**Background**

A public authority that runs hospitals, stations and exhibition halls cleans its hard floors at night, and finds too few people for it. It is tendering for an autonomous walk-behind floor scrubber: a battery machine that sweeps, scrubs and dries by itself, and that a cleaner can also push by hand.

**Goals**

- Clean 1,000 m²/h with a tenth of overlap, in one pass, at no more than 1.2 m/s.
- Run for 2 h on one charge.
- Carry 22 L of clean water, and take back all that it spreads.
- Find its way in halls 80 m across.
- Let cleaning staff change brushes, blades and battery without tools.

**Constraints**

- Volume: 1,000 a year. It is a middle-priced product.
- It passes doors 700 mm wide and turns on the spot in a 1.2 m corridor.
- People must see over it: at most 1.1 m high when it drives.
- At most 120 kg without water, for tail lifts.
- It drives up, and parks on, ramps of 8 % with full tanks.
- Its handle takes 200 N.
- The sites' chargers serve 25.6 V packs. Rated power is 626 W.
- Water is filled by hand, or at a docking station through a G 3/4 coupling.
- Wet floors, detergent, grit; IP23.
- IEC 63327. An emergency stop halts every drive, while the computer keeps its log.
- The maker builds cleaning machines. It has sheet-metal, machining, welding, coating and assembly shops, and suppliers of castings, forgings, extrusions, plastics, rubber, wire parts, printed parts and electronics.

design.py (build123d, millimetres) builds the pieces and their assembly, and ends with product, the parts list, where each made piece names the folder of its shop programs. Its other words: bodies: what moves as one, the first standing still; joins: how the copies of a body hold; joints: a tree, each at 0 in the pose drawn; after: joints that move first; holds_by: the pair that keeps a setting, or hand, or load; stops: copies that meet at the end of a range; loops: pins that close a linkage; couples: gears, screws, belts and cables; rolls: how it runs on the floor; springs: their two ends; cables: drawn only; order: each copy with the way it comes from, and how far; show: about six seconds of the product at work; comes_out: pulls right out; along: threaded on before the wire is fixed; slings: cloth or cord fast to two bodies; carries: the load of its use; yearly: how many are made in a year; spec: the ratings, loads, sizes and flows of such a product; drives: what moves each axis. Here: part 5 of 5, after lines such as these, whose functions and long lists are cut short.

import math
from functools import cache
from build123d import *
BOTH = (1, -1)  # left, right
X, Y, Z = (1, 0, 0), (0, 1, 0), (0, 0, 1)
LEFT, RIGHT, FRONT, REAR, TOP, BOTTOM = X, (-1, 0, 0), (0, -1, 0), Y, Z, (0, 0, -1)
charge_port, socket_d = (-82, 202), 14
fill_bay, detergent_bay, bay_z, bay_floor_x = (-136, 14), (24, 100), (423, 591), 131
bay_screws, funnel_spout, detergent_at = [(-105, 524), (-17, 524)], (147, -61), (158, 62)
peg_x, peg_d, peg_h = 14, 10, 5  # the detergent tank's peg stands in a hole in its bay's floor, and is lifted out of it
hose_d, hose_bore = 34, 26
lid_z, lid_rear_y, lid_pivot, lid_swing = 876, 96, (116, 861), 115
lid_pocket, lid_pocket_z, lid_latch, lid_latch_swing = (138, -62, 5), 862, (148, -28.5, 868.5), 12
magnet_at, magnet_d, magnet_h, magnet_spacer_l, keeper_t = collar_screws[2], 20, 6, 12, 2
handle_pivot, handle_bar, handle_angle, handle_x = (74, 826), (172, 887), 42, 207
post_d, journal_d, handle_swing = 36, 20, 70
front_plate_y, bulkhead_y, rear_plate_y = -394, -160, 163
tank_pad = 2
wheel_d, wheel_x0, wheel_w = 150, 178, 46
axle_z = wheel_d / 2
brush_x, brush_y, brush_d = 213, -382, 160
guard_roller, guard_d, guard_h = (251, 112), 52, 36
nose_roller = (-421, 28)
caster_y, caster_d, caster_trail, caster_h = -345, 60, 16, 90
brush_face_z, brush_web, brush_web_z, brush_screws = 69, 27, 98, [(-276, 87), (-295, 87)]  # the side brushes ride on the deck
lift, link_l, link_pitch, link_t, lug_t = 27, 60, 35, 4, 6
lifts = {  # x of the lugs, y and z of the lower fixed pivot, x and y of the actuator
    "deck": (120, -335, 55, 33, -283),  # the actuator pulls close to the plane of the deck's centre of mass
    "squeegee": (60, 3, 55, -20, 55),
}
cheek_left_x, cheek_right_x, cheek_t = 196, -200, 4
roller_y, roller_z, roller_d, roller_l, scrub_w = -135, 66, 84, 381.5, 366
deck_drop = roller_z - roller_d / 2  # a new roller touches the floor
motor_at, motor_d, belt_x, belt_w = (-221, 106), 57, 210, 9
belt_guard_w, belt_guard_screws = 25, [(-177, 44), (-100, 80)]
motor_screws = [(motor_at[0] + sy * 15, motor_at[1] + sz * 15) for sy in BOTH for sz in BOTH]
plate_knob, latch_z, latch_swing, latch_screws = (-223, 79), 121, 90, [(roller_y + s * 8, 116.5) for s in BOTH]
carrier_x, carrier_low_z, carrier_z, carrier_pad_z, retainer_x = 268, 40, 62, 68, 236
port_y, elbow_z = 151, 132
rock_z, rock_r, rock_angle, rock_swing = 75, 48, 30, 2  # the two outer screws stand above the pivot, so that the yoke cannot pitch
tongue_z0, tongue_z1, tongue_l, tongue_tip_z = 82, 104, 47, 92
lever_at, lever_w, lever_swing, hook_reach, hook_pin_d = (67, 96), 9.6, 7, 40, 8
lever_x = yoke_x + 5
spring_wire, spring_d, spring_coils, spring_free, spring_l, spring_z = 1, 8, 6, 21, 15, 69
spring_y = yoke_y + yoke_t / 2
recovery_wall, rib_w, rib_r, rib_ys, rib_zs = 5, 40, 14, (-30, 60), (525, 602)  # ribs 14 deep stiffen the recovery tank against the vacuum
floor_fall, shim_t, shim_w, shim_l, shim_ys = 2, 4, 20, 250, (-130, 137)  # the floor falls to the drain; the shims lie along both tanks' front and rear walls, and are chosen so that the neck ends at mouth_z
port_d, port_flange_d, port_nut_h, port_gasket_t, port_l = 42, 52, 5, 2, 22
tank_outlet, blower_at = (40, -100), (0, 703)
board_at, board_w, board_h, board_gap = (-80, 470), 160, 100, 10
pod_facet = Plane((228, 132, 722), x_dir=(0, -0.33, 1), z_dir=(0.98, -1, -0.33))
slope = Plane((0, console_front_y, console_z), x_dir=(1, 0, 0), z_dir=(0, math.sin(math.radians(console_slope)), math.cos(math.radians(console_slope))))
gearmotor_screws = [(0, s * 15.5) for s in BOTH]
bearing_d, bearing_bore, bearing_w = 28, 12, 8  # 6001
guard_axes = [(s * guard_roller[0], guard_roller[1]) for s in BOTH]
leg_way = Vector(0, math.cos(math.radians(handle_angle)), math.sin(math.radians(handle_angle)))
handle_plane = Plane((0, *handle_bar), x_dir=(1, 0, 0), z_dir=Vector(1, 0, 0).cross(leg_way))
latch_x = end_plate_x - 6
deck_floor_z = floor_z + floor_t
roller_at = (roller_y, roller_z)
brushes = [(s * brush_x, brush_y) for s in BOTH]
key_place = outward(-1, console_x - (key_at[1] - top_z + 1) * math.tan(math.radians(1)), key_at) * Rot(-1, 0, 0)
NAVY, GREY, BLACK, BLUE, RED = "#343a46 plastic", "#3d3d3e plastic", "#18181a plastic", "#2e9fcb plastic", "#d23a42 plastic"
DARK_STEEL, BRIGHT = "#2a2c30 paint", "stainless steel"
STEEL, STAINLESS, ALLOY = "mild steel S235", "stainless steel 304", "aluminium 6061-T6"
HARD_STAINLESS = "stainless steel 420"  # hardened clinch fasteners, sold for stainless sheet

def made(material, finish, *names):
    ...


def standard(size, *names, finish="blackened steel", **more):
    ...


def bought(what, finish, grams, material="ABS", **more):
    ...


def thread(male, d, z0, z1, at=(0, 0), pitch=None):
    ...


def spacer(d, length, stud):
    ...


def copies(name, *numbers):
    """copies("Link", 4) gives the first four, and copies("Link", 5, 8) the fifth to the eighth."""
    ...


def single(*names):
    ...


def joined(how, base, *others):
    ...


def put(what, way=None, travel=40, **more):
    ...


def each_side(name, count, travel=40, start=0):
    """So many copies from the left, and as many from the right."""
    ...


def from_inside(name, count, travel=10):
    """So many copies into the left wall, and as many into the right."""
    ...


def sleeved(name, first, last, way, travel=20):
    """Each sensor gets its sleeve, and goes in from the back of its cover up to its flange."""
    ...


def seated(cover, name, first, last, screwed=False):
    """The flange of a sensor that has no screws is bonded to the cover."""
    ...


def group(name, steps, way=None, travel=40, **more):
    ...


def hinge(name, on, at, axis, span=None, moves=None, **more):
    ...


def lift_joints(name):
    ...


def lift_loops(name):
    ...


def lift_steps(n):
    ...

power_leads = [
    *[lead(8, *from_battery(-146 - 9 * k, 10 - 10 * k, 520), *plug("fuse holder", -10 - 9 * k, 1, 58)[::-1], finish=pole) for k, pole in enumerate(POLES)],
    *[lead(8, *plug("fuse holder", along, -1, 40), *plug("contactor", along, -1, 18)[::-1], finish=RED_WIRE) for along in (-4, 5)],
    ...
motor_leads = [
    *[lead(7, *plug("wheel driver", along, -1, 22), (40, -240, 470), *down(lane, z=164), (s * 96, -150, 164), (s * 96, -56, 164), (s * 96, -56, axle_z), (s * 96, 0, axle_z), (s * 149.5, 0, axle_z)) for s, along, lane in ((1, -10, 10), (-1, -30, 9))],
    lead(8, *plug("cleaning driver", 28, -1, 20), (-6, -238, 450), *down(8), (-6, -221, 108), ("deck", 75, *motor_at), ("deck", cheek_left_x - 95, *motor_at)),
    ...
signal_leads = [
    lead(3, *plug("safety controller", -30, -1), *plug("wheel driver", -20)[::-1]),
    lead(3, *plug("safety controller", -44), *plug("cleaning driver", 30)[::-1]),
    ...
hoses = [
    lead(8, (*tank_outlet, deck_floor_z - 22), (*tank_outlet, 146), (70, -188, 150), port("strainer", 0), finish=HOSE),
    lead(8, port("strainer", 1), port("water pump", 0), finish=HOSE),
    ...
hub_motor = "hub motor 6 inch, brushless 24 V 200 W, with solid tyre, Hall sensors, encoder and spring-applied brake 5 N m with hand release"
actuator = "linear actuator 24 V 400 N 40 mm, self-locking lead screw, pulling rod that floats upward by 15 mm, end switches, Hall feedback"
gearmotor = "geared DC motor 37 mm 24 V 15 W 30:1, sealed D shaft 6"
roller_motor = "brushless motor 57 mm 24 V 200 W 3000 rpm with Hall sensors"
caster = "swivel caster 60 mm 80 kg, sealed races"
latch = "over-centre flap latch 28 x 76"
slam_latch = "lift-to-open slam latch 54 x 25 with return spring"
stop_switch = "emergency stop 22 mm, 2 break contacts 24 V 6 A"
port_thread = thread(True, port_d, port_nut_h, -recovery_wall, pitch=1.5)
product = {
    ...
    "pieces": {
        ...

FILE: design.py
        **made(STAINLESS, BRIGHT, "Lever spring", "Lift plate"),
        **made("PP", NAVY, "Fill funnel", "Debris tray"),
        **made("HDPE", "#4a4e57 plastic", "Clean tank", "Recovery tank"),
        **made("HDPE", "#8b8e94 plastic", "Detergent tank"),
        **made("acetal (POM)", "white plastic", "Idler hub", "Skid"),
        **made("acetal (POM)", BLACK, "Belt cover"),
        **made("rubber NR", "#d23a42 rubber", "Rear blade", "Front blade"),
        **made("rubber EPDM", "black rubber", "Flap"),
        **made("foam", "black foam", "Lid gasket", "Console seal"),
        **made("FR4", "green", "Power board"),
        "Hub stator": bought(hub_motor, "steel", 1700, "steel"),
        "Hub rotor": bought(hub_motor, DARK_STEEL, 1100, "aluminium"),
        "Hub brake": bought(hub_motor, "zinc steel", 520, "steel"),
        "Tyre": bought(hub_motor, "black rubber", 300, "rubber"),
        "Caster plate": bought(caster, "zinc steel", 150, "steel"),
        "Caster fork": bought(caster, "zinc steel", 160, "steel"),
        "Caster wheel": bought(caster, BLACK, 90, "PA6"),
        "Guard roller": bought("nylon guide roller 52 x 36, bore 12", RED, 80, "PA6"),
        "Brush motor": bought(gearmotor, "zinc steel", 260, "steel", threads=[thread(False, 3, 0, 7, at) for at in gearmotor_screws]),
        "Brush shaft": bought(gearmotor, "steel", 10, "steel", threads=[thread(False, 3, -23, -14)]),
        "Side brush": bought(f"side brush {brush_d} mm, nylon tufts, D bore 6", BLACK, 70, "PA6"),
        "Side brush screw": bought("knurled thumb screw M3 x 8, head 12 x 7.5, with locking patch", BRIGHT, 4, "stainless steel", threads=[thread(True, 3, 0, -8)]),
        "Actuator": bought(actuator, "aluminium", 480, "aluminium"),
        "Actuator rod": bought(actuator, BRIGHT, 70, "stainless steel"),
        "Roller motor": bought(roller_motor, DARK_STEEL, 950, "aluminium", threads=[thread(False, 4, 0, -8, (y - motor_at[0], z - motor_at[1])) for y, z in motor_screws]),
        "Roller rotor": bought(roller_motor, "steel", 320, "steel"),
        "Roller pulley": bought("timing pulley HTD 5M 35 teeth, bore 12", "aluminium", 85, "aluminium", threads=[{**thread(False, 4, 0, 0), "from": [12, 0, 9.5], "to": [6, 0, 9.5]}]),
        "Motor pulley": bought("timing pulley HTD 5M 14 teeth, bore 8", "aluminium", 15, "aluminium", threads=[{**thread(False, 4, 0, 0), "from": [9, 0, 9.5], "to": [4, 0, 9.5]}]),
        "Belt": bought("timing belt HTD 315-5M-9", "black rubber", 12, "rubber"),
        "Roller": bought("roller brush 84 x 381.5, polypropylene 0.2", BLACK, 620, "PP"),
        **standard("BEARING 6001", "Outer ring", "Inner ring", finish=BRIGHT, material="stainless steel 420"),  # with two seals, 2RS
        "Spindle seal": bought("radial shaft seal 16 x 24 x 4", "black rubber", 1.5, "rubber NBR"),
        "Idler seal": bought("radial shaft seal 16 x 28 x 4", "black rubber", 2, "rubber NBR"),
        "Link bush": bought("flanged polymer bush 8 x 10 x 5.5", "#d8d2b8 plastic", 0.4, "acetal (POM)"),
        "Link pivot": bought("shoulder screw 8 x 6, M6, ISO 7379", BRIGHT, 9, "stainless steel", threads=[thread(True, 6, 0, -9.5)]),
        "Lid pivot": bought("shoulder screw 8 x 6, M6, ISO 7379", "blackened steel", 9, "stainless steel", threads=[thread(True, 6, 0, -9.5)]),
        "Actuator pivot": bought("shoulder screw 8 x 12, M6, ISO 7379", BRIGHT, 11, "stainless steel", threads=[thread(True, 6, 0, -9.5)]),
        "Spray bar plug": bought("EPDM tube end plug 6", "black rubber", 0.3, "rubber EPDM"),
        "Spray elbow": bought("barbed push-in elbow 6 with hose tail", "white plastic", 2, "TPE"),
        "Plate knob": bought("flat grip knob 46 with stud M6 x 12", BLUE, 16, "PA6", threads=[thread(True, 6, 0, -12)]),
        "Door knob": bought("three-lobe knob 46 with stud M6 x 25", BLUE, 20, "PA6", threads=[thread(True, 6, 0, -25)]),
        "Squeegee knob": bought("three-lobe knob 46 with stud M6 x 12", BLUE, 17, "PA6", threads=[thread(True, 6, 0, -12)]),
        "Strap knob": bought("low three-lobe knob 46 with stud M6 x 12", BLUE, 16, "PA6", threads=[thread(True, 6, 0, -12)]),
        "Yoke pivot": bought("shoulder screw 8 x 6, M6, ISO 7379", BRIGHT, 9, "stainless steel", threads=[thread(True, 6, 0, -9.5)]),
        "Yoke washer": bought("acetal washer 8.2 x 18 x 1.8", BLACK, 0.5, "acetal (POM)"),
        "Lever pivot": bought("shoulder screw 8 x 10, M6, ISO 7379", BRIGHT, 10, "stainless steel", threads=[thread(True, 6, 0, -9.5)]),
        "Latch base": bought(latch, BRIGHT, 15, "stainless steel", threads=[{**thread(False, 4, 0, 0), "from": [10, y - roller_y, z - latch_z], "to": [5, y - roller_y, z - latch_z]} for y, z in latch_screws]),
        "Latch lever": bought(latch, BRIGHT, 60, "stainless steel"),
        "Lid latch base": bought(slam_latch, NAVY, 9, "zinc"),
        "Lid latch paddle": bought(slam_latch, NAVY, 8, "PA6-GF30"),
        "Lid magnet": bought("neodymium pot magnet 20 x 6, 60 N, with stud M4 x 8", "zinc steel", 15, "steel", threads=[thread(True, 4, 0, -8)]),
        "Keeper": bought("countersunk magnet keeper 20 x 2", "zinc steel", 5, "steel"),
        "Magnet spacer": spacer(4, magnet_spacer_l, 8),
        "Eye bolt": bought("eye bolt DIN 580 M8", BRIGHT, 55, "stainless steel", threads=[thread(True, 8, 0, -13)]),
        "Roller washer": bought("washer ISO 7093 M6", "blackened steel", 3, "stainless steel"),
        "Handle washer": bought("washer ISO 7093 M8", "zinc steel", 6, "steel"),
        "Thrust washer": bought("bronze thrust washer 12.2 x 26 x 1", "brass", 4, "phosphor bronze"),
        "Disc spring": bought("disc spring DIN 2093 B 25 x 12.2 x 0.9, free height 1.6", "blackened steel", 3, "spring steel"),
        "Stop pin": bought("hardened dowel pin ISO 8734 5 x 32", "steel", 5, "bearing steel 100Cr6"),
        "Weight spacer": bought("spacer sleeve 6.4 x 12 x 13", BRIGHT, 8, "stainless steel"),
        "Board spacer": spacer(3, board_gap, 6),
        "Long console spacer": spacer(4, 85, 8),
        "Short console spacer": spacer(4, 60, 8),
        "Collar spacer": spacer(4, 50, 8),
        "Belt cover spacer": spacer(4, belt_guard_w, 6),
        "Tank grommet": bought("EPDM top-hat grommet 16 x 12", "black rubber", 2, "rubber EPDM"),
        "Fill grommet": bought("EPDM top-hat grommet 26 x 22", "black rubber", 3, "rubber EPDM"),
        "Cable grommet": bought("EPDM top-hat grommet 16 x 12", "black rubber", 2, "rubber EPDM"),
        "Exhaust grommet": bought("EPDM top-hat grommet 30 x 26", "black rubber", 3, "rubber EPDM"),
        "Head grommet": bought("EPDM top-hat grommet 22 x 18", "black rubber", 2, "rubber EPDM"),
        "Lead grommet": bought("EPDM top-hat grommet 22 x 18", "black rubber", 2, "rubber EPDM"),
        "Port sleeve": bought("EPDM socket sleeve 36 x 32 x 22", "black rubber", 7, "rubber EPDM"),
        "Port gasket": bought("EPDM flat gasket 42 x 52 x 2.4", "black rubber", 2, "rubber EPDM"),
        "Port nut": bought("slotted ring nut M42 x 1.5", BLACK, 5, "PA6-GF30", threads=[thread(False, port_d, 0, port_nut_h, pitch=1.5)]),
        "Inlet socket": bought("weld-on tank connector M42 x 1.5 with socket 36", BRIGHT, 110, "stainless steel", threads=[port_thread]),
        "Drain clamp": bought("spring band hose clamp DIN 3021 38 x 12", "zinc steel", 14, "spring steel"),
        "Tank shim": bought(f"hard EPDM packing strip {shim_l} x {shim_w}, 1 to 8 thick as needed", "black rubber", 25, "rubber EPDM"),
        "Overflow pipe": bought("spin-weld standpipe 16 x 13, cut to length", "#4a4e57 plastic", 19, "HDPE"),
        "Fill boss": bought("spin-weld boss with thread G 3/4", "#4a4e57 plastic", 5, "HDPE", threads=[thread(False, hose_bore, tank_pad, -12, pitch=1.814)]),
        "Harness trim": bought("EPDM edge protection, cut to 90 x 42", "black rubber", 6, "rubber EPDM"),
        "Hose trim": bought("EPDM edge protection, cut to 60 x 28", "black rubber", 4, "rubber EPDM"),
        "Battery lead trim": bought("EPDM edge protection, cut to 87 x 44", "black rubber", 6, "rubber EPDM"),
        "Switch lead trim": bought("EPDM edge protection, cut to 50 x 63", "black rubber", 5, "rubber EPDM"),
        "Screen lead trim": bought("EPDM edge protection, cut to 120 x 70", "black rubber", 9, "rubber EPDM"),
        **{f"{name} sleeve": bought(f"rubber sealing sleeve, sold with the {name.lower()}", "black rubber", 1, "rubber EPDM") for name in ("Range sensor", "Round sensor", "Pod camera")},
        "Elbow": bought("push-on hose elbow 30 to 32", BLUE, 35, "TPE"),
        "Suction hose": bought("corrugated stretch hose 26 x 34 with cuffs", "#141416 rubber", 190, "TPU", flexible=True),
        "Drain hose": bought("corrugated drain hose 26 x 34 with cuffs and cap", "#141416 rubber", 290, "TPU", flexible=True),
        "Cuff clip": bought("pipe clip 34", NAVY, 9, "PA6"),
        "Tank insert": bought("blind spin-weld boss with thread M6", "#4a4e57 plastic", 3, "HDPE", threads=[thread(False, 6, tank_pad, -12)]),
        "Tank outlet": bought("push-in tank outlet 12 with hose tail 8", "white plastic", 5, "acetal (POM)"),
        "Fill coupling": bought("dock fill coupling G 3/4 with check valve and sealing ring", BLACK, 25, "PP", threads=[thread(True, hose_bore, tank_pad, -12, pitch=1.814)]),
        "Drain cock": bought("drain cock 8 mm with T handle", "chrome", 45, "brass", threads=[thread(True, 16, 0, -14, pitch=1.5)]),
        "Cock nut": bought("lock nut M16 x 1.5", "brass", 5, "brass", threads=[thread(False, 16, 0, 4, pitch=1.5)]),
        "Level switch": bought("float level switch 24 V", "white plastic", 15, "PP"),
        "Blower": bought("bypass vacuum blower 24 V 250 W", "aluminium", 1300, "aluminium"),
        "Float valve": bought("float ball shut-off in its cage, with standpipe and tank connector M42 x 1.5", "white plastic", 70, "PP", threads=[{**port_thread, "from": [0, -port_nut_h, 0], "to": [0, recovery_wall, 0]}]),
        "Water pump": bought("diaphragm pump 24 V 12 W 0.3 L/min", BLACK, 380),
        "Dosing pump": bought("peristaltic pump 24 V 5 W", BLACK, 150),
        "Water valve": bought("solenoid valve 24 V 5 W", BLACK, 110),
        "Strainer": bought("in-line water strainer with stainless mesh and shut-off tap", "white plastic", 70, "PP"),
        "Detergent cap": bought("push-on bottle cap 28 with vent and dip tube", BLACK, 8, "TPE"),
        "Battery": bought("lithium iron phosphate battery 25.6 V 40 Ah with 100 A protection board, thermistor and front socket", BLACK, 9800),
        "Battery plug": bought("keyed battery plug 120 A with two pilot contacts", "#c0281e plastic", 70, "PC"),
        "Wheel driver": bought("dual brushless driver 24 V 2 x 20 A with CAN and two brake outputs", "aluminium", 380, "aluminium"),
        "Cleaning driver": bought("motor driver 24 V: brushless 22 A, blower 12 A, two bridges 3 A, each with its current limit, with CAN", "aluminium", 220, "aluminium"),
        "Safety controller": bought("motion and safety controller 24 V 5 W with inertial sensor", "aluminium", 260, "aluminium"),
        "Computer": bought("fanless navigation computer 12 V 25 W with radio and amplifier", "aluminium", 950, "aluminium"),
        "Contactor": bought("contactor 24 V 100 A with an auxiliary pole of 10 A", BLACK, 330),
        "Fuse holder": bought("split-bus fuse block with negative bus, and fuses of 80, 2 x 40, 20, 7.5, 5 and 2 A", BLACK, 190),
        "Converter": bought("DC converter 24 V to 12 V 60 W", "aluminium", 170, "aluminium"),
        "Planar lidar": bought("2D lidar 25 m 5 V 1.5 W", "#0e0e10 plastic", 50),
        "Lidar": bought("3D lidar 100 m 12 V 7 W", BLACK, 290, "aluminium"),
        "Cliff camera": bought("downward depth camera 5 V 1 W", BLACK, 25),
        "Depth camera": bought("stereo depth camera 90 mm 5 V 2 W", BLACK, 75, "aluminium"),
        "Pod camera": bought("slim stereo depth camera 80 mm 5 V 2 W with flange", "#26282c plastic", 40),
        "Range sensor": bought("oval ultrasonic range sensor 5 V with mounting ears", "#46484c plastic", 8),
        "Round sensor": bought("domed infrared docking sensor 5 V with flange", "#1e1f22 plastic", 9),
        "Charge socket": bought("charging socket 29.2 V 15 A with cap", BLUE, 15, threads=[thread(True, socket_d, 0, -12, pitch=1)]),
        "Socket nut": bought("slotted ring nut M14 x 1", "brass", 2, "brass", threads=[thread(False, socket_d, 0, 3, pitch=1)]),
        "Screen": bought("touchscreen 10 inch 12 V 6 W with adhesive gasket", "#0c0d10 plastic", 380),
        "Stop switch": bought(stop_switch, "#e0c020 plastic", 35, threads=[thread(True, 22, 0, -14, pitch=1)]),
        "Stop button": bought(stop_switch, "#d81e26 plastic", 12),
        "Key switch": bought("key switch 22 mm 24 V 3 A with key", "chrome", 55, "zinc", threads=[thread(True, 22, 0, -14, pitch=1)]),
        "Switch nut": bought("panel nut M22 x 1", BLACK, 3, "PA6", threads=[thread(False, 22, 0, 5, pitch=1)]),
        "Speaker": bought("oval speaker 8 ohm 5 W", BLACK, 90),
        "Long light strip": bought("adhesive LED strip 24 V 3 W blue", "white plastic", 9),
        "Short light strip": bought("adhesive LED strip 24 V 1.3 W blue", "white plastic", 4),
        # machine screws are bought with a locking patch
        **standard("ISO7380 M4x6", "Skid screw", "Speaker screw", finish=BRIGHT),
        **standard("ISO7380 M4x8", "Latch screw", finish=BRIGHT),
        **standard("ISO7380 M4x8", "Cover screw", "Head screw"),
        **standard("ISO7380 M4x10", "Flap screw", "Belt cover screw", "Housing screw", "Motor screw", "Cuff clip screw", "Console screw", "Collar screw", finish=BRIGHT),
        **standard("ISO7380 M4x16", "Sill screw", "Pod screw"),
        **standard("ISO7380 M4x20", "Rail screw"),
        **standard("ISO7380 M4x25", "Front screw"),
        **standard("ISO7380 M4x30", "Side screw"),
        **standard("ISO7380 M4x35", "Rear screw"),
        **standard("ISO7380 M5x10", "Front plate screw", "Top deck screw", "Brush bracket screw", finish=BRIGHT),
        **standard("ISO7380 M6x12", "Caster screw", finish=BRIGHT),
        **standard("ISO7380 M6x16", "Tank screw", finish=BRIGHT),
        **standard("ISO7380 M6x16", "Idler screw", "Arm cap screw"),
        **standard("ISO7380 M8x16", "Handle screw"),
        **standard("ISO4762 M3x6", "Board screw", "Cliff camera screw", "Bulkhead screw", "Shelf screw", "Lidar screw", "Camera screw"),
        **standard("ISO4762 M3x8", "Brush motor screw", finish=BRIGHT),
        **standard("ISO4762 M3x12", "Planar lidar screw"),
        **standard("ISO4762 M5x8", "Blower screw", "Head bracket screw", finish=BRIGHT),
        **standard("ISO4762 M6x45", "Weight screw", material=STAINLESS),
        **standard("ISO4762 M6x50", "Roller bolt", material=STAINLESS),
        **standard("ISO4762 M8x90", "Axle bolt", finish=BRIGHT),
        **standard("ISO4032 M4", "Flap nut", "Spacer nut", finish=BRIGHT),
        **standard("ISO4032 M8", "Eye nut", finish=BRIGHT),
        **standard("ISO7040 M5", "Deck weight nut", finish=BRIGHT),
        **standard("ISO7040 M8", "Axle nut", finish=BRIGHT),
        **standard("CLINCH M4", "Head nut", "Front nut", "Rail nut", finish="zinc steel"),
        **standard("CLINCH M5", "Front plate nut", "Top deck nut", "Blower nut", finish="zinc steel"),
        **standard("CLINCH M6", "Caster nut", "Door nut", "Guide nut", finish=BRIGHT),
        **standard("CLINCH M6", "Plate nut", finish=BRIGHT, material=HARD_STAINLESS),
        **standard("STUD M5x35", "Deck stud", finish=BRIGHT, material=HARD_STAINLESS),
        **standard("ISO4026 M4x5", "Pulley screw"),
        **standard("ISO4026 M5x6", "Core screw"),
        **standard("ISO2338 5x30", "Dog pin", finish=BRIGHT),
        **standard("ISO2338 5x8", "Plate pin", finish=BRIGHT),
        **standard("ISO2338 8x35", "Hook pin", finish=BRIGHT),
        **standard("INSERT M6x8", "Squeegee insert", finish="brass"),
        **standard("TAPPING 3.5x9.5", "Funnel screw", finish=BRIGHT),
        **standard("TAPPING 3.5x13", "Suction clip screw", "Drain clip screw", "Hood screw", "Strip screw", "Door screw"),
        **standard("TAPPING 3.5x32", "Grip screw"),
        **standard("TAPPING 2.2x6.5", "Sensor screw", "Cap plate screw", "Lid latch screw"),
        **standard("WOOD 3x12", "Keeper screw", finish=BRIGHT),
    },
    "bodies": {
        "frame": ["Base plate-1"],
        "left wheel": single("Hub rotor", "Tyre"),
        "right wheel": ["Hub rotor-2", "Tyre-2"],
        "caster": single("Caster fork"),
        "caster wheel": single("Caster wheel"),
        "left guard roller": ["Guard roller-1"],
        "right guard roller": ["Guard roller-2"],
        "nose roller": ["Guard roller-3"],
        "left brush": single("Brush shaft", "Side brush", "Side brush screw"),
        "right brush": ["Brush shaft-2", "Side brush-2", "Side brush screw-2"],
        **{f"{name} link {k}": [f"Link-{4 * n + k}", *copies("Link bush", 8 * n + 2 * k - 1, 8 * n + 2 * k)] for n, name in enumerate(lifts) for k in range(1, 5)},
        **{f"{name} actuator": [f"Actuator-{n + 1}"] for n, name in enumerate(lifts)},
        **{f"{name} rod": [f"Actuator rod-{n + 1}"] for n, name in enumerate(lifts)},
        "deck": single(
            "Drive cheek", "Service cheek", "Roller hood", "Tray hood", "Spray bar", "Spray bar plug", "Spray elbow", "Flap", "Flap strip", "Bearing housing", "Belt", "Roller motor", "Idler pin", "Idler screw", "Debris tray",
            "End plate", "Plate knob", "Plate nut", "Latch base", "Lower actuator lug", "Actuator pivot-2", "Inner ring-3", *copies("Outer ring", 2), *copies("Link lug", 2), *copies("Link pivot", 8)[1::2],
            "Deck weight", *copies("Deck stud", 2), *copies("Deck weight nut", 2),
            "Belt guard", "Belt cover", "Spindle seal", *copies("Plate pin", 2), *copies("Belt cover spacer", 2), *copies("Belt cover screw", 2), *copies("Flap nut", 4),
            "Brush bracket left", "Brush bracket right", *copies("Brush lug", 2), *copies("Brush bracket screw", 4), *copies("Brush motor", 2), *copies("Brush motor screw", 4),
            *copies("Flap screw", 4), *copies("Housing screw", 3), *copies("Motor screw", 4), *copies("Latch screw", 2), *copies("Skid", 2), *copies("Skid screw", 2)),
        "latch": single("Latch lever"),
        "roller": single("Roller", "Spindle", "Dog pin", "Roller pulley", "Pulley screw", "Idler hub", "Idler seal", "Outer ring-3", *copies("Inner ring", 2)),
        "roller motor": single("Roller rotor", "Motor pulley", "Pulley screw-2"),
        "squeegee": single("Lift plate", "Lower actuator lug-2", "Actuator pivot-4", *copies("Link lug", 3, 4), *copies("Link pivot", 9, 16)[1::2], *copies("Yoke pivot", 3), *copies("Yoke washer", 3)),
        "yoke": single("Squeegee yoke", *copies("Lever pivot", 2)),
        "left lever": single("Lever left"),
        "right lever": single("Lever right"),
        "blades": single(
            "Squeegee hanger", "Squeegee carrier", "Blade retainer", "Rear blade", "Front blade", "Elbow", *copies("Hook pin", 2), *copies("Squeegee insert", 8), *copies("Squeegee knob", 2),
            *copies("Weight spacer", 4), *copies("Weight", 2), *copies("Weight screw", 4), *copies("Roller sleeve", 2), *copies("Roller washer", 2), *copies("Roller bolt", 2)),
        "lid": single("Lid", "Lid gasket", "Keeper", "Keeper screw", "Lid latch base", *copies("Lid latch screw", 2)),
        "lid latch": single("Lid latch paddle"),
        "handle": single("Handle arm left", "Handle arm right", "Handle core", "Grip upper", "Grip lower", *copies("Grip screw", 4), *copies("Handle sleeve", 2), *copies("Core screw", 2), *copies("Arm cap", 2), *copies("Arm cap screw", 2)),
    },
    "joins": [
        # MIG and TIG fillet welds
        *joined("weld", "Base plate", *copies("Neck rail", 2), "Neck wall", "Nose plate", "Nose roller lug", "Caster bracket", *copies("Link bracket", 4)),
        *joined("weld", "Floor", *copies("Neck rail", 2), "Neck wall", "Side frame left", "Side frame right", "Bulkhead", *copies("Upper actuator lug", 2), *copies("Battery guide", 2)),
        *joined("weld", "Side frame left", "Bulkhead", "Rear plate", "Shelf"),
        *joined("weld", "Side frame right", "Bulkhead", "Rear plate", "Shelf"),
        *joined("weld", "Top deck", *copies("Hinge plate", 2)),
        *[[f"Handle post-{k}", f"Hinge plate-{k}", "weld"] for k in (1, 2)],
        *joined("weld", "Roller hood", "Drive cheek", "Service cheek", "Tray hood", "Spray bar"),
        *joined("weld", "Tray hood", "Drive cheek", "Service cheek", "Lower actuator lug", *copies("Link lug", 2), *copies("Brush lug", 2)),
        *joined("weld", "Drive cheek", "Belt guard"),
        *joined("weld", "Lift plate", "Lower actuator lug-2", *copies("Link lug", 3, 4)),
        *joined("weld", "Squeegee hanger", *copies("Hook pin", 2)),
        *joined("weld", "Inlet pipe", "Inlet socket"),
        *joined("weld", "Handle arm left", "Handle sleeve-1"),
        *joined("weld", "Handle arm right", "Handle sleeve-2"),
        # spin welds
        *joined("weld", "Clean tank", *copies("Tank insert", 2), "Overflow pipe", "Fill boss"),
        *joined("weld", "Recovery tank", *copies("Tank insert", 3, 4)),
        # self-clinching nuts and studs
        *joined("press", "Front plate", *copies("Front plate nut", 6), *copies("Front nut", 4)),
        *joined("press", "Top deck", *copies("Top deck nut", 8), *copies("Rail nut", 4)),
        *joined("press", "Side frame left", "Door nut-1"),
        *joined("press", "Side frame right", "Door nut-2"),
        *joined("press", "Caster bracket", *copies("Caster nut", 4)),
        *[[f"Guide nut-{k}", f"Battery guide-{k}", "press"] for k in (1, 2)],
        *joined("press", "Bulkhead", *copies("Blower nut", 2)),
        *joined("press", "Head bracket", *copies("Head nut", 2)),
        *joined("press", "Service cheek", "Plate nut"),
        *joined("press", "Tray hood", *copies("Deck stud", 2)),
        # pins, bushes and bearings
        *[[f"Stop pin-{k}", f"Handle post-{k}", "press"] for k in (1, 2)],
        *[[f"Link bush-{k + 1}", f"Link-{k // 2 + 1}", "press"] for k in range(16)],
        *joined("press", "Service cheek", *copies("Plate pin", 2)),
        *joined("press", "Bearing housing", *copies("Outer ring", 2), "Spindle seal"),
        *joined("press", "Spindle", "Dog pin", *copies("Inner ring", 2)),
        *joined("press", "Idler hub", "Outer ring-3", "Idler seal"),
        *joined("press", "Idler pin", "Inner ring-3"),
        # the knurled inserts are melted in
        *joined("press", "Squeegee carrier", *copies("Squeegee insert", 6)),
        *joined("press", "Blade retainer", *copies("Squeegee insert", 7, 8)),
        # squeezed rubber
        *joined("press", "Spray bar", "Spray bar plug", "Spray elbow"),
        *joined("press", "Blade retainer", "Elbow"),
        *joined("press", "Clean tank", *copies("Tank grommet", 2), "Tank grommet-4", "Fill grommet"),
        *joined("press", "Recovery tank", "Tank grommet-3", "Drain hose"),
        *joined("clamp", "Drain hose", "Drain clamp"),
        *joined("snap", "Cuff clip", "Drain hose"),
        *joined("press", "Port sleeve-1", "Blower", "Float valve"),
        *joined("press", "Port sleeve-2", "Suction hose", "Inlet socket"),
        *joined("press", "Base plate", *copies("Lead grommet", 2)),
        *joined("press", "Floor", "Harness trim-1", "Hose trim"),
        *joined("press", "Top deck", "Switch lead trim", "Screen lead trim"),
        *joined("press", "Shelf", "Harness trim-2", "Battery lead trim", "Lead grommet-3"),
        *[[fitting, grommet, "press"] for fitting, grommet in zip(single("Tank outlet", *copies("Level switch", 3), "Fill funnel"), single(*copies("Tank grommet", 4), "Fill grommet"))],
        *[[grommet, plate, "press"] for grommet, plate in zip(single(*copies("Cable grommet", 4), "Head grommet", "Exhaust grommet"), single("Side frame left", "Side frame right", "Front plate", "Side frame right", "Head bracket", "Shelf"))],
        *joined("press", "Detergent tank", "Detergent cap"),
        *joined("press", "Battery", "Battery plug"),
        *seated("Sensor strip", "Range sensor", 1, 2),
        *seated("Sensor strip", "Round sensor", 1, 2),
        *seated("Sill left", "Range sensor", 3, 4),
        *seated("Sill right", "Range sensor", 5, 6),
        *seated("Console", "Range sensor", 7, 10, screwed=True),
        *seated("Head", "Range sensor", 11, 11, screwed=True),
        *seated("Bezel", "Range sensor", 12, 12),
        *seated("Pod left", "Pod camera", 1, 1),
        *seated("Pod right", "Pod camera", 2, 2),
        *joined("rests", "Fill panel", "Detergent tank"),
        *joined("rests", "Clean tank", *copies("Tank shim", 2)),
        # windows, lenses and light guides are bonded watertight; the windows' and the lidar cap's tints pass infrared
        *joined("glue", "Bezel", "Upper window", "Lower window"),
        *joined("glue", "Front panel", "Bezel", "Front light guide"),
        *joined("glue", "Side panel left", "Side light guide left", "Grille-1"),
        *joined("glue", "Side panel right", "Side light guide right", "Grille-2"),
        *joined("glue", "Battery door", "Door ear left", "Door ear right"),
        *joined("glue", "Rear frame upper", "Tail lens"),
        *joined("glue", "Lidar cap", "Head"),
        *joined("glue", "Console", "Screen"),
        *joined("glue", "Lid", "Lid gasket"),
        *joined("glue", "Collar", "Console seal"),
        *[[strip, base, "glue"] for strip, base in zip(copies("Long light strip", 2) + copies("Short light strip", 2), single("Front plate", "Top deck", "Side frame left", "Side frame right"))],
    ],
    "joints": [
        *[hinge(f"{name} wheel", "frame", (s * (wheel_x0 + wheel_w / 2), 0, axle_z), X) for s, name in zip(BOTH, ("left", "right"))],
        hinge("caster", "frame", (0, caster_y, caster_h - 10), Z),
        hinge("caster wheel", "caster", (0, caster_y + caster_trail, caster_d / 2), X),
        hinge("nose roller", "frame", (0, *nose_roller), X),
        *lift_joints("deck"),
        *[hinge(f"{name} brush", "deck", (*at, brush_face_z), Z) for at, name in zip(brushes, ("left", "right"))],
        hinge("latch", "deck", (latch_x, roller_y, latch_z), Y, [0, latch_swing], holds_by=single("Latch lever", "Latch base")),
        hinge("roller", "deck", (cheek_left_x - bearing_w, *roller_at), X),
        hinge("roller motor", "deck", (cheek_left_x - 5, *motor_at), X),
        *lift_joints("squeegee"),
        hinge("yoke", "squeegee", (0, spring_y, rock_z), Y, [-rock_swing, rock_swing], holds_by="load"),
        *[hinge(f"{name} lever", "yoke", (s * lever_x, *lever_at), RIGHT, [0, lever_swing]) for s, name in zip(BOTH, ("left", "right"))],
        {"name": "blades", "type": "slide", "on": "yoke", "moves": "blades", "at": [0, spring_y, lever_at[1]], "axis": REAR, "range": [0, tongue_l + 8], "comes_out": True,
         "after": {"left lever": lever_swing, "right lever": lever_swing}, "holds_by": single("Lever left", "Hook pin")},
        *[hinge(f"{name} guard roller", "blades", (*at, carrier_pad_z + guard_h / 2), Z) for at, name in zip(guard_axes, ("left", "right"))],
        hinge("lid", "frame", (0, *lid_pivot), RIGHT, [0, lid_swing], after={"lid latch": lid_latch_swing}, holds_by=single("Lid latch paddle", "Collar")),
        hinge("lid latch", "lid", lid_latch, FRONT, [0, lid_latch_swing], holds_by=single("Lid latch paddle", "Lid latch base")),
        hinge("handle", "frame", (0, *handle_pivot), X, [0, handle_swing], holds_by=single("Thrust washer", "Handle arm left")),
    ],
    "stops": [
        *[{"joint": "handle", "at": at, "between": single("Handle arm left", "Stop pin")} for at in (0, handle_swing)],
        {"joint": "lid", "at": lid_swing, "between": single("Lid", "Grip upper")},
        {"joint": "lid", "at": 0, "between": single("Keeper", "Lid magnet")},
        *[{"joint": "lid latch", "at": at, "between": single("Lid latch paddle", "Lid latch base")} for at in (0, lid_latch_swing)],
        {"joint": "latch", "at": 0, "between": single("Latch lever", "End plate")},
        {"joint": "latch", "at": latch_swing, "between": single("Latch lever", "Latch base")},
        *[{"joint": f"{name} lever", "at": at, "between": single(f"Lever {name}", "Squeegee yoke")} for name in ("left", "right") for at in (0, lever_swing)],
        *[{"joint": "yoke", "at": at, "between": single("Squeegee yoke", "Yoke pivot-2")} for at in (-rock_swing, rock_swing)],
        {"joint": "blades", "at": 0, "between": single("Squeegee hanger", "Squeegee yoke")},
    ],
    "loops": lift_loops("deck") + lift_loops("squeegee"),
    "couples": [{"follows": "roller motor", "drive": "roller", "between": ["Motor pulley-1", "Roller pulley-1"], "belt": "Belt-1"}],
    "springs": [{"copy": f"Lever spring-{k}", "from": ["yoke", [s * lever_x, spring_y, spring_z]], "to": [f"{name} lever", [s * lever_x, spring_y, spring_z + spring_l]]} for k, s, name in ((1, 1, "left"), (2, -1, "right"))],
    "slings": [["Suction hose-1", "frame", "blades"]],  # a stretch hose whose cuff is pushed into the elbow; it never comes taut

    "drives": [
        *[{"joint": f"{name} wheel", "by": [f"Hub stator-{k}", f"Hub rotor-{k}"], "rated": 6, "peak": 18, "speed": round(math.degrees(1000 / axle_z)), "brake": True} for k, name in ((1, "left"), (2, "right"))],
        *[{"joint": f"{name} brush", "by": [f"Brush motor-{k}", f"Brush shaft-{k}"], "rated": 0.5, "peak": 1.2, "speed": 900} for k, name in ((1, "left"), (2, "right"))],
        *[{"joint": f"{name} lift", "by": [f"Actuator-{n + 1}", f"Actuator rod-{n + 1}"], "rated": 400, "peak": 500, "speed": 10, "brake": True} for n, name in enumerate(lifts)],
        {"joint": "roller", "by": ["Roller motor-1", "Roller rotor-1"], "rated": 1.5, "peak": 3.5, "speed": 7200},
    ],
    "rolls": {"along": FRONT, "wheels": [["left wheel", "Tyre-1"], ["right wheel", "Tyre-2"], ["caster wheel", "Caster wheel-1"]]},
    "carries": [{"on": ["Clean tank-1"], "newtons": 220}],
    # Rails
    #   battery 25.6 V, plus and minus (16 mm2 each), to the fuse block's 80 A main fuse and its negative bus, to which every circuit returns; the key switch wakes the battery's protection board
    #   always on: charge socket (20 A, 2.5 mm2), the board's "supply" plug (7.5 A, 1 mm2), converter (5 A, 0.75 mm2) and safety controller (2 A, 0.5 mm2)
    #   drive rail 25.6 V, through the contactor and back to the fuse block (16 mm2): wheel driver and cleaning driver (40 A and 6 mm2 each); 35 A at all ratings together, 77 A at all peaks
    #   the contactor's auxiliary pole, on the "drives on" plug, switches the board's supply through to its motor channels: 2.5 A rated, 4.1 A at the brushes' peak
    #   12 V, 5 A, from the converter: computer, screen and 3D lidar
    #   5 V, 3 A, from the computer: cameras and planar lidars; 5 V, 0.5 A, from the safety controller: range, docking and level sensors; 5 V, 30 mA, on the board
    # Loads
    #   hub motors with Hall sensors, encoders and brake coils: wheel driver, 7 mm leads through the hollow axles; it limits the acceleration to 0.5 m/s2
    #   the brakes close when the drive rail drops; their 2 x 5 N m hold 127 kg on a slope of 10 %
    #   before each run, on level floor, each hub motor pushes against its own closed brake with 4.4 N m; if one slips, the safety controller doesn't let the machine set off
    #   roller motor (8 mm), blower (7 mm) and both lift actuators with their end switches (4 mm): cleaning driver
    #   side-brush motors (4 mm), water pump, dosing pump and water valve (3 mm), lights (2.5 mm): one channel of the power board each, behind its own resettable fuse; the board measures each brush's current, and stops one that jams
    #   stop button: one contact in series with the contactor's coil through the board's "stop loop" plug, so that it cuts the drive rail; the other tells the safety controller
    #   speakers: the computer's amplifier
    # Heat: the drivers are screwed to the steel bulkhead and shelf, and air rises through the floor's slots and out of the two grilles
    # Leads are tied to the frame every 150 mm, and the water hoses have clips at their ends
    "cables": power_leads + motor_leads + signal_leads + hoses,
    "order": [
        # the chassis is welded
        put("Base plate"),
        put([*copies("Neck rail", 2), "Neck wall"], TOP, 60),
        put(["Nose plate", *copies("Link bracket", 4)], BOTTOM, 100),
        put("Nose roller lug", REAR, 15),
        *group("caster bracket", [put("Caster bracket"), put(copies("Caster nut", 4), TOP, 50)], BOTTOM, 130),
        *group("floor", [put("Floor"), put(copies("Upper actuator lug", 2), BOTTOM)], TOP),
        *[step for k in (1, 2) for step in group(f"guide {k}", [put(f"Battery guide-{k}"), put(f"Guide nut-{k}", REAR, 10)], TOP)],
        *group("left frame", [put("Side frame left"), put("Door nut-1", RIGHT, 10)], TOP),
        *group("bulkhead", [put("Bulkhead"), put(copies("Blower nut", 2), REAR, 10)], RIGHT, 400),
        put(["Rear plate", "Shelf"], RIGHT, 400),
        *group("right frame", [put("Side frame right"), put("Door nut-2", LEFT, 10)], RIGHT),
        # grommets, actuators, caster and sensor strip
        put(copies("Lead grommet", 2), path=[[0, 0, 12], [0, -170, 0]]),
        put([*copies("Harness trim", 2), "Hose trim", "Battery lead trim", "Lead grommet-3"], path=[[0, 0, 12], [0, -250, 0]]),
        *[step for k in (2, 1) for step in (put([f"Actuator-{k}", f"Actuator rod-{k}"], BOTTOM, 200), put(f"Actuator pivot-{2 * k - 1}", path=[[-22, 0, 0], [0, -520, 0]]))],
        put(["Caster plate", "Caster fork", "Caster wheel"], BOTTOM, 100),
        put(copies("Caster screw", 4), BOTTOM, 12),
        *group("nose roller", [put("Roller sleeve-3"), put("Guard roller-3", LEFT)], BOTTOM, 60),
        put("Roller washer-3", LEFT, 10),
        put("Roller bolt-3", LEFT, 50),
        *group("strip", [put("Sensor strip"), *sleeved("Range sensor", 1, 2, FRONT), *sleeved("Round sensor", 1, 2, FRONT)], FRONT, 60),
        put(copies("Strip screw", 4), REAR, 15),
        put("Nose cover", FRONT, 130),
        put("Tail cover", REAR, 60),
        put(copies("Cover screw", 4), TOP, 700),
        put([*copies("Eye bolt", 2), "Drain cock"], REAR),
        put("Cock nut", FRONT, 25),
        *[put(f"Eye nut-{k}", path=[[0, -22, 0], [x, 0, 0]]) for k, x in ((1, 150), (2, -150))],
        put("Planar lidar-1", FRONT, 110),
        put("Planar lidar-2", REAR, 70),
        put(copies("Planar lidar screw", 4), BOTTOM, 200),
        # the deck is built on the bench and hung on its lift
        *group("deck", [
            put("Drive cheek"),
            *group("tray hood", [put("Tray hood"), put(copies("Deck stud", 2), BOTTOM)], RIGHT),
            put("Roller hood", TOP),
            *group("service cheek", [put("Service cheek"), put("Plate nut", LEFT, 10)], RIGHT),
            put(["Lower actuator lug", *copies("Link lug", 2), *copies("Brush lug", 2)], FRONT),
            put("Spray bar", TOP),
            put("Belt guard", LEFT),
            put("Deck weight", TOP),
            put(copies("Deck weight nut", 2), TOP),
            put("Spray bar plug", LEFT, 10),
            put("Spray elbow", path=[[-12, 0, 0], [0, 0, 30]]),
            *group("spindle", [put("Bearing housing"), put(["Outer ring-1", "Inner ring-1"], LEFT), put(["Outer ring-2", "Inner ring-2"], LEFT), put("Spindle seal", RIGHT), put("Spindle", RIGHT, 80), put("Dog pin", FRONT)], RIGHT, 450),
            put(copies("Housing screw", 3), LEFT),
            put(["Roller motor", "Roller rotor"], path=[[-30, 0, 0], [0, 0, 80]]),
            put(copies("Motor screw", 4), LEFT),
            put(["Roller pulley", "Motor pulley"], LEFT),
            put(copies("Pulley screw", 2), TOP, 8),
            put("Belt", in_place="wound"),  # an endless belt, laid over the pulleys with the motor slid back
            put(copies("Belt cover spacer", 2), LEFT),
            put("Belt cover", LEFT),
            put(copies("Belt cover screw", 2), LEFT),
            put("Flap", REAR),
            put("Flap strip", REAR),
            put(copies("Flap screw", 4), REAR),
            put(copies("Flap nut", 4), FRONT, 15),
            put(copies("Plate pin", 2), RIGHT),
            put(["Roller", "Debris tray"], RIGHT, 420),
            *group("end plate", [
                put("End plate"),
                put("Idler pin", LEFT),
                put(["Idler screw", *copies("Skid", 2)], RIGHT),
                put(copies("Skid screw", 2), RIGHT),
                *group("idler", [put("Idler hub"), put(["Outer ring-3", "Inner ring-3"], RIGHT), put("Idler seal", RIGHT)], LEFT)], RIGHT),
            put("Plate knob", RIGHT),
            put(["Latch base", "Latch lever"], RIGHT),
            put(copies("Latch screw", 2), LEFT, 12)], BOTTOM, 150),
        *lift_steps(0),
        *[step for k, name in ((1, "left"), (2, "right")) for step in group(f"{name} brush kit", [
            put(f"Brush bracket {name}"),
            put([f"Brush motor-{k}", f"Brush shaft-{k}"], TOP, 90),
            put(copies("Brush motor screw", 2 * k - 1, 2 * k), BOTTOM)], BOTTOM, 140)],
        *each_side("Brush bracket screw", 2),
        *group("yoke", [
            put("Lift plate"),
            put(["Lower actuator lug-2", *copies("Link lug", 3, 4)], FRONT),
            put(copies("Yoke washer", 3), REAR),
            put("Squeegee yoke", REAR, 80),
            put(copies("Yoke pivot", 3), REAR),
            put(copies("Lever spring", 2), TOP, 60)], BOTTOM, 140),
        *lift_steps(1),
        *group("squeegee", [
            put("Squeegee carrier"),
            put(copies("Squeegee insert", 6), TOP),
            *group("blades", [put("Blade retainer"), put(copies("Squeegee insert", 7, 8), TOP), put("Rear blade", REAR), put("Front blade", FRONT)], BOTTOM, 80),
            *group("hanger", [put("Squeegee hanger"), *each_side("Hook pin", 1)], TOP, 60),
            put(copies("Squeegee knob", 2) + copies("Weight spacer", 4), TOP),
            put([*copies("Weight", 2), "Elbow"], TOP),
            put(copies("Weight screw", 4), TOP, 50)], REAR, 100),
        put("Lever left", LEFT),
        put("Lever right", RIGHT),
        *each_side("Lever pivot", 1),
        # drive wheels and base covers
        put(copies("Axle block", 2), BOTTOM, 100),
        *[put([f"Hub stator-{k}", f"Hub rotor-{k}", f"Hub brake-{k}", f"Tyre-{k}"], way, 100) for k, way in ((1, LEFT), (2, RIGHT))],
        put(copies("Axle cap", 2), BOTTOM),
        put(copies("Axle bolt", 4), BOTTOM, 100),
        *[put(copies("Axle nut", k, k + 1), path=[[0, 0, 12], [x, 0, 0]]) for k, x in ((1, 120), (3, -120))],
        put("Base cover left", LEFT, 130),
        put("Base cover right", RIGHT, 130),
        put(copies("Cover screw", 5, 10), TOP, 700),
        # tanks, pumps and electrics
        *group("clean tank", [
            put("Clean tank"),
            put([*copies("Tank insert", 2), "Fill boss"], REAR),
            put(["Tank grommet-1", "Overflow pipe"], BOTTOM, 240),
            put("Tank outlet", BOTTOM),
            put(["Tank grommet-4", "Fill grommet"], TOP),
            put("Level switch-3", TOP, 60)], TOP, 680),
        put(copies("Tank shim", 2), TOP, 400),
        *group("recovery tank", [
            put("Recovery tank"),
            put(copies("Tank insert", 3, 4), REAR),
            {"group": "inlet", "steps": [put("Inlet pipe"), put("Inlet socket", REAR), put("Port gasket-2", REAR)]},
            put("@inlet", path=[[0, -12, 0], [66, 0, 0], [0, -88, 0], [0, 0, 220]]),
            put("Port nut-2", REAR),
            {"group": "float valve", "steps": [put("Float valve"), put("Port gasket-1", FRONT)]},
            put("@float valve", path=[[0, 12, 0], [10, 0, 0], [0, 78, 0], [0, 0, 260]]),
            put("Port nut-1", FRONT)], TOP, 400),
        put([*copies("Tank screw", 4), "Port sleeve-2"], REAR),
        put("Port sleeve-1", FRONT),
        put("Fill coupling", REAR),
        put(copies("Tank grommet", 2, 3), FRONT),
        put(copies("Level switch", 2), FRONT, 70),
        put("Water valve", path=[[0, 0, 25], [0, -270, 0]]),
        put(["Water pump", "Dosing pump", "Strainer", "Wheel driver", "Cleaning driver", "Safety controller", "Blower", *copies("Board spacer", 4)], FRONT, 270),
        put(["Power board", *copies("Bulkhead screw", 14), *copies("Blower screw", 2)], FRONT, 270),
        put(copies("Board screw", 4), FRONT),
        put(["Computer", "Contactor", "Fuse holder", "Converter"], FRONT, 200),
        put([*copies("Shelf screw", 8), "Exhaust grommet"], TOP),
        put("Battery", FRONT, 230),
        put(["Battery strap", "Battery plug"], FRONT),
        put(copies("Strap knob", 2), FRONT),
        *group("front plate", [
            put("Front plate"),
            *from_inside("Front plate nut", 3),
            put(copies("Front nut", 4) + copies("Depth camera", 2), REAR),
            put(copies("Camera screw", 4), REAR),
            put(["Long light strip-1", "Cable grommet-3"], FRONT)], FRONT, 60),
        *each_side("Front plate screw", 3),
        *group("top deck", [
            put("Top deck"),
            *from_inside("Top deck nut", 3),
            put(copies("Top deck nut", 7, 8) + copies("Rail nut", 4), BOTTOM),
            put(copies("Hinge plate", 2), TOP),
            *each_side("Handle post", 1),
            *each_side("Stop pin", 1),
            put(["Long light strip-2", "Switch lead trim", "Screen lead trim", *copies("Long console spacer", 2), *copies("Short console spacer", 2), *copies("Collar spacer", 4)], TOP),
            put(copies("Spacer nut", 8), BOTTOM)], TOP, 120),
        *each_side("Top deck screw", 3),
        *each_side("Cable grommet", 1),
        put("Cable grommet-4", RIGHT),
        *each_side("Speaker", 1),
        *each_side("Speaker screw", 2),
        *each_side("Short light strip", 1),
        # surround and panels
        put("Front frame", FRONT, 280),
        *group("front panel", [
            put("Front panel"),
            put("Front light guide", REAR),
            *group("bezel", [put("Bezel"), put(["Upper window", "Lower window"], REAR), *sleeved("Range sensor", 12, 12, FRONT)], REAR)], FRONT),
        put(copies("Front screw", 4), FRONT),
        put(["Rear frame upper", "Rear frame lower"], REAR, 120),
        put("Rear panel", REAR),
        put(copies("Rear screw", 6), REAR),
        put("Tail lens", REAR, 80),
        put("Top rail left", LEFT, 90),
        put("Top rail right", RIGHT, 90),
        put(copies("Rail screw", 4), TOP),
        *group("left sill", [put("Sill left"), *sleeved("Range sensor", 3, 4, LEFT)], LEFT),
        *group("right sill", [put("Sill right"), *sleeved("Range sensor", 5, 6, RIGHT), put("Charge socket", RIGHT), put("Socket nut", LEFT)], RIGHT),
        *each_side("Sill screw", 3),
        *group("left panel", [put("Side panel left"), put(["Side light guide left", "Grille-1"], RIGHT)], LEFT),
        *group("right panel", [put("Side panel right"), put(["Side light guide right", "Grille-2"], LEFT)], RIGHT),
        put("Fill panel", LEFT, 100),
        put("Drain panel", RIGHT),
        put(copies("Side screw", 15), LEFT),
        put(copies("Side screw", 16, 31), RIGHT),
        *[step for k, s, name in ((1, 1, "left"), (2, -1, "right")) for step in group(f"{name} pod", [put(f"Pod {name}"), *sleeved("Pod camera", k, k, (s * pod_facet.z_dir.X, pod_facet.z_dir.Y, pod_facet.z_dir.Z))], (s, 0, 0))],
        *each_side("Pod screw", 2),
        *group("door", [put("Battery door"), put(["Door ear left", "Door ear right"], REAR, 100), put("Door panel", FRONT), put(copies("Door screw", 4), FRONT)], FRONT, 120),
        *each_side("Door knob", 1),
        # head, console, collar, lid and handle
        *group("head bracket", [put("Head bracket"), put(copies("Head nut", 2), REAR, 10), put("Head grommet", TOP), put("Cliff camera", BOTTOM), put(copies("Cliff camera screw", 2), BOTTOM)], TOP),
        put(copies("Head bracket screw", 2), TOP),
        *group("console", [
            put("Console"),
            *sleeved("Range sensor", 7, 7, LEFT),
            *sleeved("Range sensor", 8, 8, RIGHT),
            put(["Stop switch", "Stop button"], slope.z_dir, 50),
            put("Switch nut-1", -slope.z_dir, 45),
            put("Key switch", Plane(key_place).z_dir, 50),
            put("Switch nut-2", -Plane(key_place).z_dir, 32),
            *sleeved("Range sensor", 9, 10, FRONT, 8),
            *each_side("Sensor screw", 2),
            put(copies("Sensor screw", 5, 8), FRONT)], TOP, 120),
        put("Screen", slope.z_dir),
        *group("collar", [put("Collar"), put("Console seal", FRONT)], TOP, 90),
        put([*copies("Console screw", 4), *copies("Collar screw", 3), "Magnet spacer"], TOP),
        put("Lid magnet", TOP),
        *group("head", [put("Head"), *sleeved("Range sensor", 11, 11, FRONT), put(copies("Sensor screw", 9, 10), FRONT), put("Lidar cap", TOP)], FRONT, 200),
        put(copies("Head screw", 2), FRONT),
        put("Lidar", TOP, 90),
        put(copies("Lidar screw", 2), TOP, 90),
        put("Cap plate", TOP),
        put(copies("Cap plate screw", 2), TOP),
        *group("lid", [put("Lid"), put(["Lid gasket", "Keeper"], BOTTOM), put("Keeper screw", BOTTOM)], TOP),
        *each_side("Lid pivot", 1),
        put(["Lid latch base", "Lid latch paddle"], path=[[3.5, 0, 0], [0, 0, 45]]),
        put(copies("Lid latch screw", 2), TOP),
        *[step for k, way, name in ((1, LEFT, "left"), (2, RIGHT, "right")) for step in group(f"{name} arm", [put(f"Handle arm {name}"), put(f"Handle sleeve-{k}", TOP)], way)],
        *[step for name in ("Thrust washer", "Disc spring", "Handle washer", "Handle screw") for step in each_side(name, 1)],
        *group("grip", [put("Handle core"), put("Grip lower", -handle_plane.z_dir), put("Grip upper", handle_plane.z_dir), put(copies("Grip screw", 4), handle_plane.z_dir)], leg_way, 90),
        *[step for name in ("Core screw", "Arm cap", "Arm cap screw") for step in each_side(name, 1)],
        # funnel, guard rollers, hoses and brushes
        put("Fill funnel", path=[[0, 0, 17], [110, 0, 0]]),
        put(copies("Funnel screw", 2), LEFT),
        *group("detergent", [put("Detergent tank"), put("Detergent cap", TOP, 150)], path=[[0, 0, peg_h + 2], [100, 0, 0]]),
        *[put(copies(name, 2), TOP, 50) for name in ("Roller sleeve", "Guard roller", "Roller washer", "Roller bolt")],
        put("Suction hose", in_place="threaded"),  # its cuffs are pushed into sleeve and elbow, and it is laid in its groove
        put(copies("Suction clip", 2), REAR),
        put(copies("Suction clip screw", 2), REAR),
        put("Cuff clip", RIGHT),
        put("Cuff clip screw", RIGHT),
        *group("drain hose", [put("Drain hose"), put("Drain clamp", LEFT)], RIGHT, 80),
        put(["Drain hood", "Drain clip"], RIGHT),
        put([*copies("Hood screw", 2), "Drain clip screw"], RIGHT),
        put(copies("Side brush", 2), BOTTOM, 60),
        put(copies("Side brush screw", 2), BOTTOM),
    ],
    "show": [
        {"light": True, "seconds": 0.3},
        {"move": {"deck lift": deck_drop, "squeegee lift": lift}, "seconds": 1.2},
        {"move": {"roll": 600, "roller": -2880, "left brush": -1080, "right brush": 1080}, "seconds": 3, "steady": True},
        {"move": {"deck lift": 0, "squeegee lift": 0}, "seconds": 1},
        {"move": {"handle": handle_swing}, "seconds": 0.8},
    ],
    "spec": {
        "grams": 105000, "size": [None, None, 910], "volts": 25.6, "watts": 626, "ip": 23, "run_hours": 2, "loads": [{"joint": "handle", "newtons": 200}],
        "flows": [
            {"of": "water", "bar": 0, "in": [*funnel_spout, bay_z[0]], "out": [*tank_outlet, deck_floor_z - 20], "bore": 5},
            {"of": "air", "bar": 0.08, "in": [0, port_y, carrier_pad_z], "out": [70, bulkhead_y - 24, blower_at[1] - 36], "bore": 20},
        ],
    },
}
